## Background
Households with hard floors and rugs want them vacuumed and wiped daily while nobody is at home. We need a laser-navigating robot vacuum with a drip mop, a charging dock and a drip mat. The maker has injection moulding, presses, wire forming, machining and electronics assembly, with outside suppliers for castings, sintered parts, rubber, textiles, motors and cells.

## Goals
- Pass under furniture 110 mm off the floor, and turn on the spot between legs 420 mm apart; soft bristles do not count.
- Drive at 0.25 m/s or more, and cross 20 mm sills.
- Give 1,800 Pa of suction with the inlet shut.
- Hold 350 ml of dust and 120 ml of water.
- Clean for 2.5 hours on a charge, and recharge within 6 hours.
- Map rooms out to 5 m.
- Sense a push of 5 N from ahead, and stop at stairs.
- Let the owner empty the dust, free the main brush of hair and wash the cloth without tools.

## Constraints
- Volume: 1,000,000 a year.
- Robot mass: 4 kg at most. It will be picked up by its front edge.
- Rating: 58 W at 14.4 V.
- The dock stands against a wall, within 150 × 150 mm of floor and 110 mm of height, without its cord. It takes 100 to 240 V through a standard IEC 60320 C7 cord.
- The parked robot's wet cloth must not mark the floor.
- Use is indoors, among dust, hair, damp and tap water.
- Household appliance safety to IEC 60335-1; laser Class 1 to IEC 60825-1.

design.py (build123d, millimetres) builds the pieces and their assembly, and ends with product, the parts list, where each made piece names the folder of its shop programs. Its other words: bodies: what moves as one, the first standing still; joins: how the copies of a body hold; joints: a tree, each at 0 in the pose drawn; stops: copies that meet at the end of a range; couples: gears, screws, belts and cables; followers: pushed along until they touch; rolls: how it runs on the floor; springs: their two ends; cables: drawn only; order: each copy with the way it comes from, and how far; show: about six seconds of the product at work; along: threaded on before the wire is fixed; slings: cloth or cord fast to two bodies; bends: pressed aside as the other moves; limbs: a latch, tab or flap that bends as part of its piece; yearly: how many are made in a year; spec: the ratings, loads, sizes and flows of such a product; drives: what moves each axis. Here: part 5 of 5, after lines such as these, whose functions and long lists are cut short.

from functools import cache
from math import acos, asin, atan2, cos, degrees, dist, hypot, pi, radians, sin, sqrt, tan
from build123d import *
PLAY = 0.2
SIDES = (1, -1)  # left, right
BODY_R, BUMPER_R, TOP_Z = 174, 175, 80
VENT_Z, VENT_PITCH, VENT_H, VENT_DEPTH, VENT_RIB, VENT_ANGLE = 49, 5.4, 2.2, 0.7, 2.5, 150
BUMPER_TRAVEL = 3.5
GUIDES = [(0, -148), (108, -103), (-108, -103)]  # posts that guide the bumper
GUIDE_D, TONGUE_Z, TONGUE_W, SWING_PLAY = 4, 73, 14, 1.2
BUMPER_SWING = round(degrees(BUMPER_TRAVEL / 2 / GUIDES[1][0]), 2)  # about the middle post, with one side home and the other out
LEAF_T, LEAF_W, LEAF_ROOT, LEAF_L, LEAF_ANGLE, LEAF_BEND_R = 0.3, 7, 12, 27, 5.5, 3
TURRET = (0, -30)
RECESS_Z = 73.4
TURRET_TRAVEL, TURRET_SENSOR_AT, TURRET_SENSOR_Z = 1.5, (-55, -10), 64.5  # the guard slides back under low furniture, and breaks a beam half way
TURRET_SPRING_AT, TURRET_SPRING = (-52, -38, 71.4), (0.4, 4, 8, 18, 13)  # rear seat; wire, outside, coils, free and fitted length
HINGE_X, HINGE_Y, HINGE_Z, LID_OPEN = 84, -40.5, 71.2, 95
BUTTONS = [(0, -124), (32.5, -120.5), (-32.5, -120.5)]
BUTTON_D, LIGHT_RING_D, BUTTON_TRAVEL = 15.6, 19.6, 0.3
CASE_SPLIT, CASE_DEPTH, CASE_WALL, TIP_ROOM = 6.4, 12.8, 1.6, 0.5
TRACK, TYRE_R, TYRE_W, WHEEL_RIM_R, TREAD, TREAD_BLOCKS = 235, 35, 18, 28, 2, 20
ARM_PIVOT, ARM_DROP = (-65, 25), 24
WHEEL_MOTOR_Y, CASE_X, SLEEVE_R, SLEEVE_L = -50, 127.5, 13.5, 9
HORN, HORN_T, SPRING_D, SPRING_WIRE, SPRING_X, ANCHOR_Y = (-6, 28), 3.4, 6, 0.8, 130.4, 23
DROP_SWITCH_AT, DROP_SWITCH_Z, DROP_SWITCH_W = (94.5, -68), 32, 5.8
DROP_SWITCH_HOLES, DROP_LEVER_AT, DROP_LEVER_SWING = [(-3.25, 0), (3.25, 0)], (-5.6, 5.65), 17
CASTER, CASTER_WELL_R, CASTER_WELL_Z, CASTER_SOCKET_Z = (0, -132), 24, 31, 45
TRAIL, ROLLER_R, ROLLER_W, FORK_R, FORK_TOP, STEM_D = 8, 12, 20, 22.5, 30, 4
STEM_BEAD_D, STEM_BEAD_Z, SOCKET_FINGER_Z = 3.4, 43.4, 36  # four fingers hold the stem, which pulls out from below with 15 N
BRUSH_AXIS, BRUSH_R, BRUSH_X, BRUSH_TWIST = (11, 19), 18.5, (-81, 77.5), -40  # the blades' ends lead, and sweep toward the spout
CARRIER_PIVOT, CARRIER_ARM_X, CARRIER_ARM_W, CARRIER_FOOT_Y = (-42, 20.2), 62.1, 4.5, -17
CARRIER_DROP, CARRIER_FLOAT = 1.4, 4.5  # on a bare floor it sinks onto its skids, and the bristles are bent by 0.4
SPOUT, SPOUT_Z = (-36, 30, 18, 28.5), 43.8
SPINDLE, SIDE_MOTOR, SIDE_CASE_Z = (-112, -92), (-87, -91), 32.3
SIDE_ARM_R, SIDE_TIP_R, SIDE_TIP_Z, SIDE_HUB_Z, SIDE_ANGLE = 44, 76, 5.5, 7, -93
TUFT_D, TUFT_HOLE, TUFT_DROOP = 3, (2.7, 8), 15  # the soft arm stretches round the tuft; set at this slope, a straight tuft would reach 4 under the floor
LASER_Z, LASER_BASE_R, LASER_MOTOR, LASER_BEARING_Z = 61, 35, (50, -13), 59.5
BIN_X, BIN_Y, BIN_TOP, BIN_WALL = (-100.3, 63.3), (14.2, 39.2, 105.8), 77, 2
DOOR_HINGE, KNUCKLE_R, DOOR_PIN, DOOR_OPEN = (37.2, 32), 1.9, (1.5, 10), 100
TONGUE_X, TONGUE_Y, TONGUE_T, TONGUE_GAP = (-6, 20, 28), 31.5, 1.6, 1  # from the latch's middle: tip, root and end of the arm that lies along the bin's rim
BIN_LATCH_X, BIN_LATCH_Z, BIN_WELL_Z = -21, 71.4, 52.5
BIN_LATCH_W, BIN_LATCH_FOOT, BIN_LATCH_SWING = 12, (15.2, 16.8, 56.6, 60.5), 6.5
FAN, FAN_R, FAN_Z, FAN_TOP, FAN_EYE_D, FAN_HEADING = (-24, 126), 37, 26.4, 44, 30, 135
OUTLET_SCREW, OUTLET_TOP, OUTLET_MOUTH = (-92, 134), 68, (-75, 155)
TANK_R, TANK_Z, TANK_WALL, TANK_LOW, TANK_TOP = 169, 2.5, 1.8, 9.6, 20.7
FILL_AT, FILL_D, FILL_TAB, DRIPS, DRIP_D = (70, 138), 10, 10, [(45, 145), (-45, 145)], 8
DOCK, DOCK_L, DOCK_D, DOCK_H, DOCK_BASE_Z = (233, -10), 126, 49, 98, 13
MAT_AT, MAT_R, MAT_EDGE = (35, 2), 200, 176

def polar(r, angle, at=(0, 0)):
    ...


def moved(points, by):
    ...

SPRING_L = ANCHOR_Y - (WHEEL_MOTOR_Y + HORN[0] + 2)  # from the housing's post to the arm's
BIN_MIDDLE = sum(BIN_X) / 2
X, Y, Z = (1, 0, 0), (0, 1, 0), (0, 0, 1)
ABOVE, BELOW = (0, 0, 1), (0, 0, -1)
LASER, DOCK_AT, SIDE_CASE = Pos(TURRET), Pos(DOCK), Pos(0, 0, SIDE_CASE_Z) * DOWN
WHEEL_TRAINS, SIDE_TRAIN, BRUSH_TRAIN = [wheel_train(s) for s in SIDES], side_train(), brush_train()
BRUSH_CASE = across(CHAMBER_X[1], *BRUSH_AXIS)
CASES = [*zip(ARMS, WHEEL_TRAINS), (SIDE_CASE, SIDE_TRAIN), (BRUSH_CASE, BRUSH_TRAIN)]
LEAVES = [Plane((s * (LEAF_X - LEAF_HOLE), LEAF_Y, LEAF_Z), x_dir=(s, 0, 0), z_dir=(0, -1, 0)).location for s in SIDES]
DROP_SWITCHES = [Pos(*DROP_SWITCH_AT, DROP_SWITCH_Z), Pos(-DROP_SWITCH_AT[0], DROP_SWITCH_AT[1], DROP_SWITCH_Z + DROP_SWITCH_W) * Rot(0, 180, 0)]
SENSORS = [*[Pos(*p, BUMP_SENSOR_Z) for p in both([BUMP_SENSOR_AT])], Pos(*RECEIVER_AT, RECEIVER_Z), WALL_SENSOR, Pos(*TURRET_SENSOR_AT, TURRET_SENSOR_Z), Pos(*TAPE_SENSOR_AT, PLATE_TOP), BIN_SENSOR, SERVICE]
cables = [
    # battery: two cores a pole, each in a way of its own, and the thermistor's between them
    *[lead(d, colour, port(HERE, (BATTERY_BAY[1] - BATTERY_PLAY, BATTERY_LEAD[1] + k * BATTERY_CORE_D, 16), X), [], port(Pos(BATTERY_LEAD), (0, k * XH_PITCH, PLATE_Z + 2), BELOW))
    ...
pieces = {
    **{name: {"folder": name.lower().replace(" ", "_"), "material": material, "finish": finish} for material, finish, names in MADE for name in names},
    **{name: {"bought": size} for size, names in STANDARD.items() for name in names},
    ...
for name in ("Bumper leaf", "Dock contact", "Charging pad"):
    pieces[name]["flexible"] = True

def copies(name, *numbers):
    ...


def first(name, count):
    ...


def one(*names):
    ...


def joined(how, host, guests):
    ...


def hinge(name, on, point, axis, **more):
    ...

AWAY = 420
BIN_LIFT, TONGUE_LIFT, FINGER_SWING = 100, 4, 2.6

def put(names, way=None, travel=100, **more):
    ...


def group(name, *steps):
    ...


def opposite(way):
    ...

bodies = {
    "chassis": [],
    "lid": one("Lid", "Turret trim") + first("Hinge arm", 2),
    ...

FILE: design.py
joints = [
    hinge("lid", "chassis", (0, HINGE_Y, HINGE_Z), X, range=[0, LID_OPEN], holds_by="hand"),
    # the bumper goes straight back when it is hit on the nose, and swings about its middle post when it is hit on one side
    {"name": "bumper", "type": "turn-slide", "on": "chassis", "moves": "bumper", "at": [*GUIDES[0], TONGUE_Z], "axis": Y, "about": Z,
     "range": {"slide": [0, BUMPER_TRAVEL], "turn": [-BUMPER_SWING, BUMPER_SWING]}, "after": {"bumper.slide": BUMPER_TRAVEL / 2}},
    {"name": "turret guard", "type": "slide", "on": "chassis", "moves": "turret guard", "at": [*TURRET, RECESS_Z], "axis": Y, "range": [0, TURRET_TRAVEL]},
    {"name": "bin", "type": "slide", "on": "chassis", "moves": "bin", "at": [BIN_MIDDLE, BIN_Y[1], BIN_TOP], "axis": Z, "range": [0, BIN_LIFT], "comes_out": True,
     "holds_by": "hand", "after": {"lid": LID_OPEN, "bin latch": BIN_LATCH_SWING}},  # latched when home, and in the hand once lifted
    hinge("bin door", "bin", (BIN_MIDDLE, *DOOR_HINGE), X, range=[0, DOOR_OPEN], holds_by=one("Bin door", "Bin"),
          after={"lid": LID_OPEN, "bin latch": BIN_LATCH_SWING, "bin": BIN_LIFT, "door tongue": TONGUE_LIFT}),
    *[{"name": f"key {n}", "type": "slide", "on": "chassis", "moves": f"key {n}", "at": [*p, TOP_Z], "axis": BELOW, "range": [0, BUTTON_TRAVEL], "holds_by": [f"Key switch-{n}", f"Key stem-{n}"]}
      for n, p in enumerate(BUTTONS, 1)],
    hinge("caster", "chassis", (*CASTER, FORK_TOP), Z),
    hinge("caster roller", "caster", (0, CASTER[1] + TRAIL, ROLLER_R), X),
    hinge("brush carrier", "chassis", (0, *CARRIER_PIVOT), X, range=[-CARRIER_DROP, CARRIER_FLOAT], holds_by="load", lifted=True),
    hinge("main brush", "brush carrier", (0, *BRUSH_AXIS), X),
    hinge("side brush", "chassis", (*SPINDLE, SIDE_CASE_Z - CASE_DEPTH), Z),
    hinge("laser", "chassis", (*TURRET, LASER_BEARING_Z), Z),
    hinge("laser motor", "chassis", (*moved([LASER_MOTOR], TURRET)[0], LASER_Z), Z),
    hinge("fan", "chassis", (*FAN, FAN_Z + 5), BELOW),
    {"name": "mat", "type": "slide", "on": "chassis", "moves": "mat", "at": [*MAT_AT, 0], "axis": opposite(Y), "range": [0, AWAY], "loose": True},
    {"name": "dock", "type": "slide", "on": "mat", "moves": "dock", "at": [*DOCK, 0], "axis": X, "range": [0, 100], "loose": True},
]
couples = [{"follows": "laser motor", "drive": "laser", "between": one("Laser pulley", "Rotor deck"), "belt": "Laser belt-1"}]
stops = [{"joint": "lid", "at": 0, "between": one("Lid", "Upper shell")}, {"joint": "lid", "at": LID_OPEN, "between": one("Hinge arm", "Hinge plate")},
         {"joint": "brush carrier", "at": CARRIER_FLOAT, "between": one("Brush case", "Chassis")},
         {"joint": "brush carrier", "at": -CARRIER_DROP, "between": one("Brush carrier", "Bottom cover")},
         *[{"joint": "bumper.slide", "at": v, "between": one("Bumper", "Upper shell")} for v in (0, BUMPER_TRAVEL)],
         *[{"joint": "turret guard", "at": v, "between": one("Turret guard", "Upper shell")} for v in (0, TURRET_TRAVEL)]]
LATCH_ROOT_Z, TONGUE_ROOT_X = BIN_LATCH_FOOT[3] + 1.5, BIN_LATCH_X + TONGUE_X[1] - PLAY
limbs = [
    {"name": "bin latch", "of": "Bin latch-1", "box": [[0, LATCH_ROOT_Z, -BIN_LATCH_W], [30, BIN_TOP, BIN_LATCH_W]],
     "at": [BIN_LATCH_X, sum(BIN_LATCH_FOOT[:2]) / 2, LATCH_ROOT_Z], "axis": opposite(X), "range": [0, BIN_LATCH_SWING]},
    {"name": "door tongue", "of": "Bin-1", "box": [[BIN_LATCH_X + TONGUE_X[0] - 1, BIN_TOP - TONGUE_T - 1, TONGUE_GAP / 2 - BIN_Y[1]], [TONGUE_ROOT_X, BIN_TOP + 1, 1 - TONGUE_Y]],
     "at": [TONGUE_ROOT_X, (TONGUE_Y + BIN_Y[1]) / 2, BIN_TOP - TONGUE_T / 2], "axis": Y, "range": [0, TONGUE_LIFT], "after": {"lid": LID_OPEN}},
    *[{"name": f"caster finger {n}", "of": "Chassis-1", "box": [[*map(min, CASTER, polar(5, a, CASTER)), SOCKET_FINGER_Z + PLAY], [*map(max, CASTER, polar(5, a, CASTER)), CASTER_SOCKET_Z + 1]],
       "at": [*polar(STEM_D / 2 + 0.5, a, CASTER), SOCKET_FINGER_Z + PLAY], "axis": [*polar(1, a + 90), 0], "range": [0, FINGER_SWING]} for n, a in enumerate(range(45, 360, 90), 1)]]
springs = [{"copy": f"Bumper leaf-{n}", "from": ["chassis", list((p * Pos(1, 0)).position)], "to": ["bumper", list((p * Pos(LEAF_ROOT + LEAF_L, 0, LEAF_L * sin(radians(LEAF_ANGLE)))).position)]}
           for n, p in enumerate(LEAVES, 1)]
springs.append({"copy": "Turret spring-1", "from": ["chassis", list(TURRET_SPRING_AT)], "to": ["turret guard", list(Vector(TURRET_SPRING_AT) - Vector(Y) * TURRET_SPRING[4])]})
joins = [
    *joined("glue", "Upper shell-1", one("Rear trim")), *joined("glue", "Bumper-1", one("Bumper trim", "Front window", "Side window")),
    *joined("glue", "Lid-1", one("Turret trim")), *joined("weld", "Lid-1", first("Hinge arm", 2)),
    *joined("glue", "Front panel-1", ["Turret trim-2", "Light ring-1"]), *joined("snap", "Upper shell-1", one("Front panel")),
    *joined("solder", "Main board-1", first("Key switch", 3)),
    *joined("snap", "Chassis-1", first("Charging pad", 2)),
    *[[f"Cliff {part}-{n}", f"Cliff window-{n}", "glue"] for part in ("board", "baffle") for n in (1, 2, 3, 4)],
    *joined("glue", "Chassis-1", first("Battery pad", 2)), *joined("glue", "Battery-1", first("Battery tab", 2)),
    *joined("press", "Caster fork-1", one("Caster stem", "Caster axle")),
    ["Brush duct-1", "Chassis-1", "glue"], ["Inlet gasket-1", "Brush duct-1", "glue"],
    ["Brush pinion-1", "Brush motor rotor-1", "press"], ["Socket gear-1", "Socket bearing inner-1", "press"], *joined("press", "Brush case-1", ["Socket bearing outer-1", "Gear pin-9"]),
    ["Roller sleeve-1", "Roller core-1", "overmould"], *joined("glue", "Roller sleeve-1", first("Bristle row", 2)), *joined("glue", "Roller core-1", one("Drive plug", "Idle plug")),
    *joined("press", "Roller pin-1", one("Idle plug", "Cap bearing inner")), ["Cap bearing outer-1", "Roller cap-1", "press"],
    ["Brush guard-1", "Brush carrier-1", "snap"], *joined("glue", "Brush guard-1", one("Guard lip") + first("Guard skid", 2) + first("Guard wire", 2)),
    ["Motor pinion-3", "Side motor rotor-1", "press"], *joined("press", "Side case-1", copies("Gear pin", 7, 8)), ["Spindle bush-1", "Side case cover-1", "press"],
    *joined("press", "Side brush-1", first("Bristle tuft", 3)),
    ["Rotor bearing outer-1", "Laser base-1", "press"], ["Rotor bearing inner-1", "Rotor deck-1", "press"], ["Turning coil-1", "Rotor deck-1", "glue"],
    *joined("solder", "Laser board-1", one("Fixed coil", "Photodiode")), ["Laser pulley-1", "Laser motor rotor-1", "press"],
    *joined("press", "Bin door-1", one("Bin latch") + first("Door pin", 2)), *joined("press", "Filter seal-1", one("Bin", "Filter")),
    ["Hood gasket-1", "Fan hood-1", "glue"], ["Fan gasket-1", "Fan-1", "glue"],
    ["Cleaning tool-1", "Upper shell-1", "press"],
    ["Tank top-1", "Tank base-1", "weld"], ["Fill plug-1", "Tank top-1", "press"], *joined("press", "Tank base-1", first("Drip plug", 2) + first("Tank catch", 2)),
    *joined("snap", "Bottom cover-1", first("Tank catch", 2)), *joined("glue", "Tank base-1", first("Cloth fastener", 3)),
    *joined("sew", "Cloth-1", first("Cloth fastener", 3)),  # the cloth's loops cling to the hooks, and it peels off for washing
    ["Dock window-1", "Dock body-1", "glue"], ["Dock light-1", "Dock body-1", "press"], ["Beacon shade-1", "Dock body-1", "glue"],
    ["Mains plug-1", "Mains inlet-1", "press"],  # held by the grip of its contacts, and pulled out by hand
]


def add_train(output, on, case, train, axis, gears, rotor):
    """A body, a hinge and a couple for each gear between the motor and the output."""
    names = [f"{output} motor"] + [f"{output} gear {k}" for k in range(1, len(gears) - 1)] + [output]
    for k, (_, pinion, wheel) in reversed(list(enumerate(train.stages))):
        bodies[names[k]] = [gears[k]] + [rotor] * (k == 0)
        joints.append(hinge(names[k], on, (case * Pos(*train.axes[k], CASE_SPLIT)).position, axis))
        couples.append({"follows": names[k], "drive": names[k + 1], "ratio": -wheel / pinion, "between": gears[k:k + 2]})


modules, followers = [], []

for n, (s, hand) in enumerate(zip(SIDES, ("Left", "Right")), 1):
    arm, wheel, out, inward = f"{hand.lower()} arm", f"{hand.lower()} wheel", (s, 0, 0), (-s, 0, 0)
    its = lambda name, each=1: copies(name, *range(each * (n - 1) + 1, each * n + 1))
    case, cover, housing = one(f"{hand} arm", f"{hand} arm cover", f"{hand} housing")
    gears = [f"{name}-{n}" for name in ("Motor pinion", "First gear", "Second gear", "Third gear", "Axle gear")]
    bodies[arm] = [case, cover] + its("Wheel motor") + its("Wheel bearing outer") + its("Arm screw", 3) + its("Motor screw", 2) + its("Gear pin", 3)
    bodies[wheel] = gears[-1:] + its("Wheel bearing inner") + its("Wheel") + its("Tyre") + its("Wheel screw")
    joints += [hinge(arm, "chassis", (s * (CASE_X - 10), *ARM_PIVOT), X, range=[-ARM_DROP, 0], lifted=True), hinge(wheel, arm, (s * TRACK / 2, 0, TYRE_R), X)]
    lever = f"{hand.lower()} drop lever"
    bodies[lever] = its("Drop lever")
    joints.append(hinge(lever, "chassis", (DROP_SWITCHES[n - 1] * Pos(*DROP_LEVER_AT, DROP_SWITCH_W / 2)).position, (0, 0, s), range=[0, DROP_LEVER_SWING]))
    followers.append({"joint": lever, "between": its("Drop lever") + its("Wheel motor"), "toward": 1})
    add_train(wheel, arm, *CASES[n - 1], X, gears, f"Wheel motor rotor-{n}")
    stops += [{"joint": arm, "at": 0, "between": [cover, "Chassis-1"]}, {"joint": arm, "at": -ARM_DROP, "between": [case, housing]}]
    springs.append({"copy": f"Wheel spring-{n}", "from": ["chassis", [s * SPRING_X, ANCHOR_Y, TYRE_R + HORN[1]]], "to": [arm, [s * SPRING_X, ANCHOR_Y - SPRING_L, TYRE_R + HORN[1]]]})
    joins += [*joined("press", case, its("Gear pin", 3) + its("Wheel bearing outer")), *joined("press", housing, its("Pivot pin")),
              [gears[0], f"Wheel motor rotor-{n}", "press"], [gears[-1], f"Wheel bearing inner-{n}", "press"], [f"Tyre-{n}", f"Wheel-{n}", "overmould"]]
    modules += [
        group(wheel, put(its("Wheel")), put(its("Tyre"), out, 30)),
        group(arm, put(case), put(its("Wheel motor") + its("Wheel motor rotor"), inward, 40), put(its("Motor screw", 2), out, 20), put(its("Gear pin", 3), out, 20),
              put(its("Wheel bearing inner") + its("Wheel bearing outer"), out, 20), *[put(gears[k], out, 40) for k in (0, 1, 3, 2, 4)], put(cover, out, 20), put(its("Arm screw", 3), out, 20),
              put(f"@{wheel}", inward, 80, path=[[-s * 16, 0, 0], [0, 80, 0]]), put(its("Wheel screw"), inward, 20)),
        group(f"{hand.lower()} module", put(housing), put(its("Drop switch") + its("Drop lever"), ABOVE, 20), put(its("Switch screw"), ABOVE, 20),
              put(f"@{arm}", ABOVE, 80), put(its("Pivot pin"), out, 50), put(its("Wheel spring"), ABOVE, 20))]
add_train("side brush", "chassis", SIDE_CASE, SIDE_TRAIN, Z, ["Motor pinion-3", "First gear-3", "Second gear-3", "Spindle gear-1"], "Side motor rotor-1")
add_train("main brush", "brush carrier", BRUSH_CASE, BRUSH_TRAIN, X, one("Brush pinion", "Brush gear", "Socket gear"), "Brush motor rotor-1")

order = [
    *modules,
    group("side cover", put("Side case cover-1"), put("Spindle bush-1", ABOVE, 20)),
    group("side drive", put("Side case-1"), put(one("Side motor", "Side motor rotor"), ABOVE, 20), put(copies("Motor screw", 5, 6), BELOW, 20), put(copies("Gear pin", 7, 8), BELOW, 20),
          *[put(g, BELOW, 30) for g in ("Motor pinion-3", "First gear-3", "Spindle gear-1", "Second gear-3", "@side cover")], put(first("Side case screw", 2), BELOW, 20)),
    group("brush drive", put("Brush case-1"), put(one("Brush motor", "Brush motor rotor"), opposite(X), 20), put(first("Small motor screw", 2), X, 20), put("Gear pin-9", X, 20),
          put(one("Socket bearing inner", "Socket bearing outer"), X, 20), *[put(g, X, 25) for g in one("Brush pinion", "Socket gear", "Brush gear", "Brush case cover")],
          put(first("Brush case screw", 2), X, 20)),
    group("carrier", put("Brush carrier-1"), put("@brush drive", X, 60), put(copies("Brush case screw", 3, 4, 5), X, 25)),
    group("roller cap", put("Roller cap-1"), put(one("Cap bearing inner", "Cap bearing outer"), X, 20)),
    group("roller", put("Roller sleeve-1"), put("Roller core-1", X, 170), put("Bristle row-1", ABOVE, 25), put("Bristle row-2", BELOW, 25), put("Drive plug-1", X, 20), put("Idle plug-1", opposite(X), 20),
          put("Roller pin-1", opposite(X), 20), put("@roller cap", opposite(X), 20)),
    group("guard", put("Brush guard-1"), put(one("Guard lip") + first("Guard skid", 2), BELOW, 10), put(first("Guard wire", 2), BELOW, 10)),
    group("caster", put("Caster fork-1"), put("Caster stem-1", BELOW, 45), put("Caster roller-1", BELOW, 30), put("Caster axle-1", X, 45)),
    group("laser board", put("Laser board-1"), put("Photodiode-1", ABOVE, 10), put("Fixed coil-1", ABOVE, 10)),
    group("laser", put("Laser base-1"), put(one("Laser motor", "Laser motor rotor"), BELOW, 20), put(copies("Small motor screw", 3, 4), ABOVE, 10), put("Laser pulley-1", ABOVE, 10),
          put(one("Rotor bearing inner", "Rotor bearing outer"), ABOVE, 15), put("Rotor deck-1", ABOVE, 20), put("Turning coil-1", ABOVE, 30), put("Ranging head-1", ABOVE, 30),
          put(first("Rotor screw", 2), ABOVE, 25), put("Rotor cap-1", ABOVE, 25), put(copies("Rotor screw", 3, 4, 5), ABOVE, 20), put("@laser board", BELOW, 30), put(first("Laser board screw", 2), BELOW, 15)),
    *[group(f"cliff {n}", put(f"Cliff window-{n}"), put(f"Cliff baffle-{n}", ABOVE, 10), put(f"Cliff board-{n}", ABOVE, 10)) for n in (1, 2, 3, 4)],
    group("main board", put("Main board-1"), *[put([f"Key switch-{n}", f"Key stem-{n}"], ABOVE, 10) for n in (1, 2, 3)]),
    group("hood", put("Fan hood-1"), put("Hood gasket-1", opposite(Y), 10)),
    group("shell", put("Upper shell-1"), put("Rear trim-1", ABOVE, 10)),
    group("lid", put("Lid-1"), put("Turret trim-1", ABOVE, 10), put(first("Hinge arm", 2), BELOW, 10)),
    group("front panel", put("Front panel-1"), put(["Turret trim-2", "Light ring-1"], ABOVE, 10)),
    group("bumper", put("Bumper-1"), put("Bumper trim-1", ABOVE, 10), put("Front window-1", Y, 30), put("Side window-1", X, 30)),
    group("side brush", put("Side brush-1"), *[put(f"Bristle tuft-{k + 1}", (*polar(cos(radians(TUFT_DROOP)), SIDE_ANGLE + 120 * k), -sin(radians(TUFT_DROOP))), 15) for k in range(3)]),
    group("door", put("Bin door-1"), put("Bin latch-1", ABOVE, 25)),
    group("bin", put("Bin-1"), put(one("Filter", "Filter seal"), opposite(Y), 80), put("@door", opposite(Y), 20), put("Door pin-1", opposite(X), 15), put("Door pin-2", X, 15)),
    group("tank", put("Tank base-1"), put(first("Drip plug", 2), BELOW, 10), put("Tank top-1", ABOVE, 20), put("Fill plug-1", ABOVE, 10), put(first("Tank catch", 2), ABOVE, 20), put(first("Cloth fastener", 3), BELOW, 10), put("Cloth-1", BELOW, 10)),
    group("dock top", put("Dock body-1"), put("Dock light-1", BELOW, 100), put("Beacon shade-1", BELOW, 100), put("Dock window-1", opposite(X), 30)),
    group("dock", put("Dock base-1"), put(first("Dock contact", 2), BELOW, 15), put(first("Contact screw", 2), BELOW, 15), put("Mains inlet-1", BELOW, 30),
          put("Inlet cover-1", BELOW, 20), put(first("Inlet screw", 2), BELOW, 15), put("Dock supply-1", ABOVE),
          put(first("Supply screw", 2), ABOVE), put("Dock board-1", ABOVE, 10), put("@dock top", ABOVE), put(first("Dock screw", 2), BELOW), put("Mains plug-1", opposite(Y), 25)),

    put("Chassis-1"),
    put(first("Charging pad", 2), BELOW, 15), put("Battery socket-1", ABOVE, 55), put(first("Socket screw", 2), ABOVE, 55), *[put(f"@cliff {n}", BELOW, 20) for n in (1, 2)],
    put("@caster", BELOW, 50), put(first("Battery pad", 2), BELOW, 50),
    put("@left module", BELOW, 80), put("@right module", BELOW, 80), put(first("Module screw", 6), BELOW, 30), *[put(f"@cliff {n}", BELOW, 20) for n in (3, 4)],
    put(first("Cliff screw", 4), BELOW, 20), put("@side drive", BELOW, 70), put(first("Side mount screw", 2), BELOW, 40),
    put(first("Bumper leaf", 2), opposite(Y), 20), put(first("Leaf screw", 2), opposite(Y), 25),
    put(first("Bumper sensor", 2) + first("Hall sensor", 2) + one("Dock receiver", "Wall sensor", "Turret sensor", "Reset key", "Speaker"), ABOVE, 50),
    put(first("Sensor screw", len(SENSORS)) + first("Speaker screw", 2), ABOVE, 50),
    put("@carrier", BELOW, 70), put(first("Carrier clamp", 2), BELOW, 20), put(first("Clamp screw", 2), BELOW, 20), put("Brush duct-1", ABOVE, 30), put("Inlet gasket-1", ABOVE, 30),
    put(first("Fan washer", 3), ABOVE, 50), put(one("Fan", "Fan impeller"), ABOVE, 60), put(first("Fan screw", 3), ABOVE, 50), put("Fan gasket-1", ABOVE, 40),
    put("@hood", ABOVE, 40), put("Outlet duct-1", ABOVE, 60), put(first("Duct screw", 3), ABOVE, 40),
    put("@main board", ABOVE, 20), put(first("Board screw", 2), ABOVE, 20), put("Board shield-1", ABOVE, 20), put(first("Shield screw", 2), ABOVE, 25),
    put("@shell", ABOVE, 70), put(first("Shell screw", 6), BELOW, 70),
    put("@laser", ABOVE, 60), put("Laser belt-1", in_place="wound"), put(first("Laser screw", 4), ABOVE, 45),
    put("Turret spring-1", ABOVE, 30), put("Turret guard-1", ABOVE, 30), put(first("Turret screw", 4), ABOVE, 30),
    put("@bin", ABOVE, 70), put("Cleaning tool-1", ABOVE, 30), put("@lid", ABOVE, 50), put(first("Hinge plate", 2), ABOVE, 30), put(first("Hinge screw", 6), ABOVE, 30),
    put("@bumper", ABOVE, 90), put(first("Button", 3), ABOVE, 35), put("@front panel", ABOVE, 30),
    put("Bumper strip-1", BELOW, 30), put(first("Strip screw", 8), BELOW, 25),
    put(one("Battery") + first("Battery tab", 2), BELOW, 60), put("Bottom cover-1", BELOW, 35), put(first("Cover screw", 7), BELOW, 35),
    put("@roller", BELOW, path=[[-5.3, 0, 0], [0, 0, -50]]), put("@guard", BELOW, 30), put("@side brush", BELOW, 20), put("Side brush screw-1", BELOW, 20),
    put("@tank", Y, 120), put("Mat-1", BELOW, 10), put("@dock", X, 120),
]


def cleaning(back, seconds):
    return {"roll": -back, "mat": back, "main brush": 2400 * seconds, "side brush": 800 * seconds, "laser": 1000 * seconds, "fan": 4000 * seconds}


product = {
    "name": "Laser-navigating robot vacuum and mop with dock",
    "yearly": 1000000,
    "pieces": pieces, "bodies": bodies, "joins": joins, "joints": joints, "stops": stops, "limbs": limbs, "couples": couples, "followers": followers, "springs": springs, "cables": cables, "order": order,
    "bends": [["Dock contact-1", "Bottom cover-1"], *[[tuft, "Mat-1"] for tuft in first("Bristle tuft", 3)]],
    "slings": [["Brush duct-1", "chassis", "brush carrier"]],  # a rubber skirt that folds, and is fast to the chassis only
    "rolls": {"along": [0, -1, 0], "wheels": [["left wheel", "Tyre-1"], ["right wheel", "Tyre-2"], ["caster roller", "Caster roller-1"]]},
    "drives": [
        *[{"joint": f"{hand} wheel", "by": [f"Wheel motor-{n}", f"Wheel motor rotor-{n}"], "rated": 0.2, "peak": 0.62, "speed": 490} for n, hand in enumerate(("left", "right"), 1)],
        {"joint": "main brush", "by": one("Brush motor", "Brush motor rotor"), "rated": 0.05, "peak": 0.1, "speed": 8100},
        {"joint": "side brush", "by": one("Side motor", "Side motor rotor"), "rated": 0.03, "peak": 0.05, "speed": 1940},
        {"joint": "laser", "by": one("Laser motor", "Laser motor rotor"), "rated": 0.005, "peak": 0.015, "speed": 1800},
        {"joint": "fan", "by": one("Fan", "Fan impeller"), "rated": 0.015, "peak": 0.02, "speed": 90000}],
    "show": [
        {"move": {"key 1": BUTTON_TRAVEL}, "seconds": 0.3}, {"move": {"key 1": 0}, "light": True, "seconds": 0.2},
        {"move": cleaning(AWAY, 2), "seconds": 2, "steady": True},
        {"move": cleaning(0, 4), "seconds": 2, "steady": True},
        {"move": {"bumper.slide": BUMPER_TRAVEL, "turret guard": TURRET_TRAVEL, "brush carrier": CARRIER_FLOAT / 2}, "seconds": 0.3},
        {"move": {"bumper.slide": BUMPER_TRAVEL / 2, "bumper.turn": BUMPER_SWING}, "seconds": 0.2},
        {"move": {"bumper.slide": 0, "bumper.turn": 0, "turret guard": 0, "brush carrier": 0}, "seconds": 0.3},
        {"move": {"lid": LID_OPEN, "bin latch": BIN_LATCH_SWING}, "seconds": 0.8}, {"move": {"bin": BIN_LIFT}, "seconds": 0.5}, {"move": {"bin": 0}, "seconds": 0.5},
        {"move": {"lid": 0, "bin latch": 0}, "seconds": 0.8}],
    "spec": {"grams": 3500 + 350, "volts": 14.4, "watts": 58, "run_hours": 2.5,  # grams: the robot, and an estimate for dock and mat
             "flows": [{"of": "air", "in": [0, SPOUT[3] - 3, SPOUT_Z - 6], "out": [*OUTLET_MOUTH, VENT_Z], "bore": 2},
                       {"of": "water", "in": [*FILL_AT, TANK_LOW], "out": [DRIPS[0][0] + DRIP_D / 2 + 0.7, DRIPS[0][1], TANK_Z + TANK_WALL + 1], "bore": 1.5}]},
}
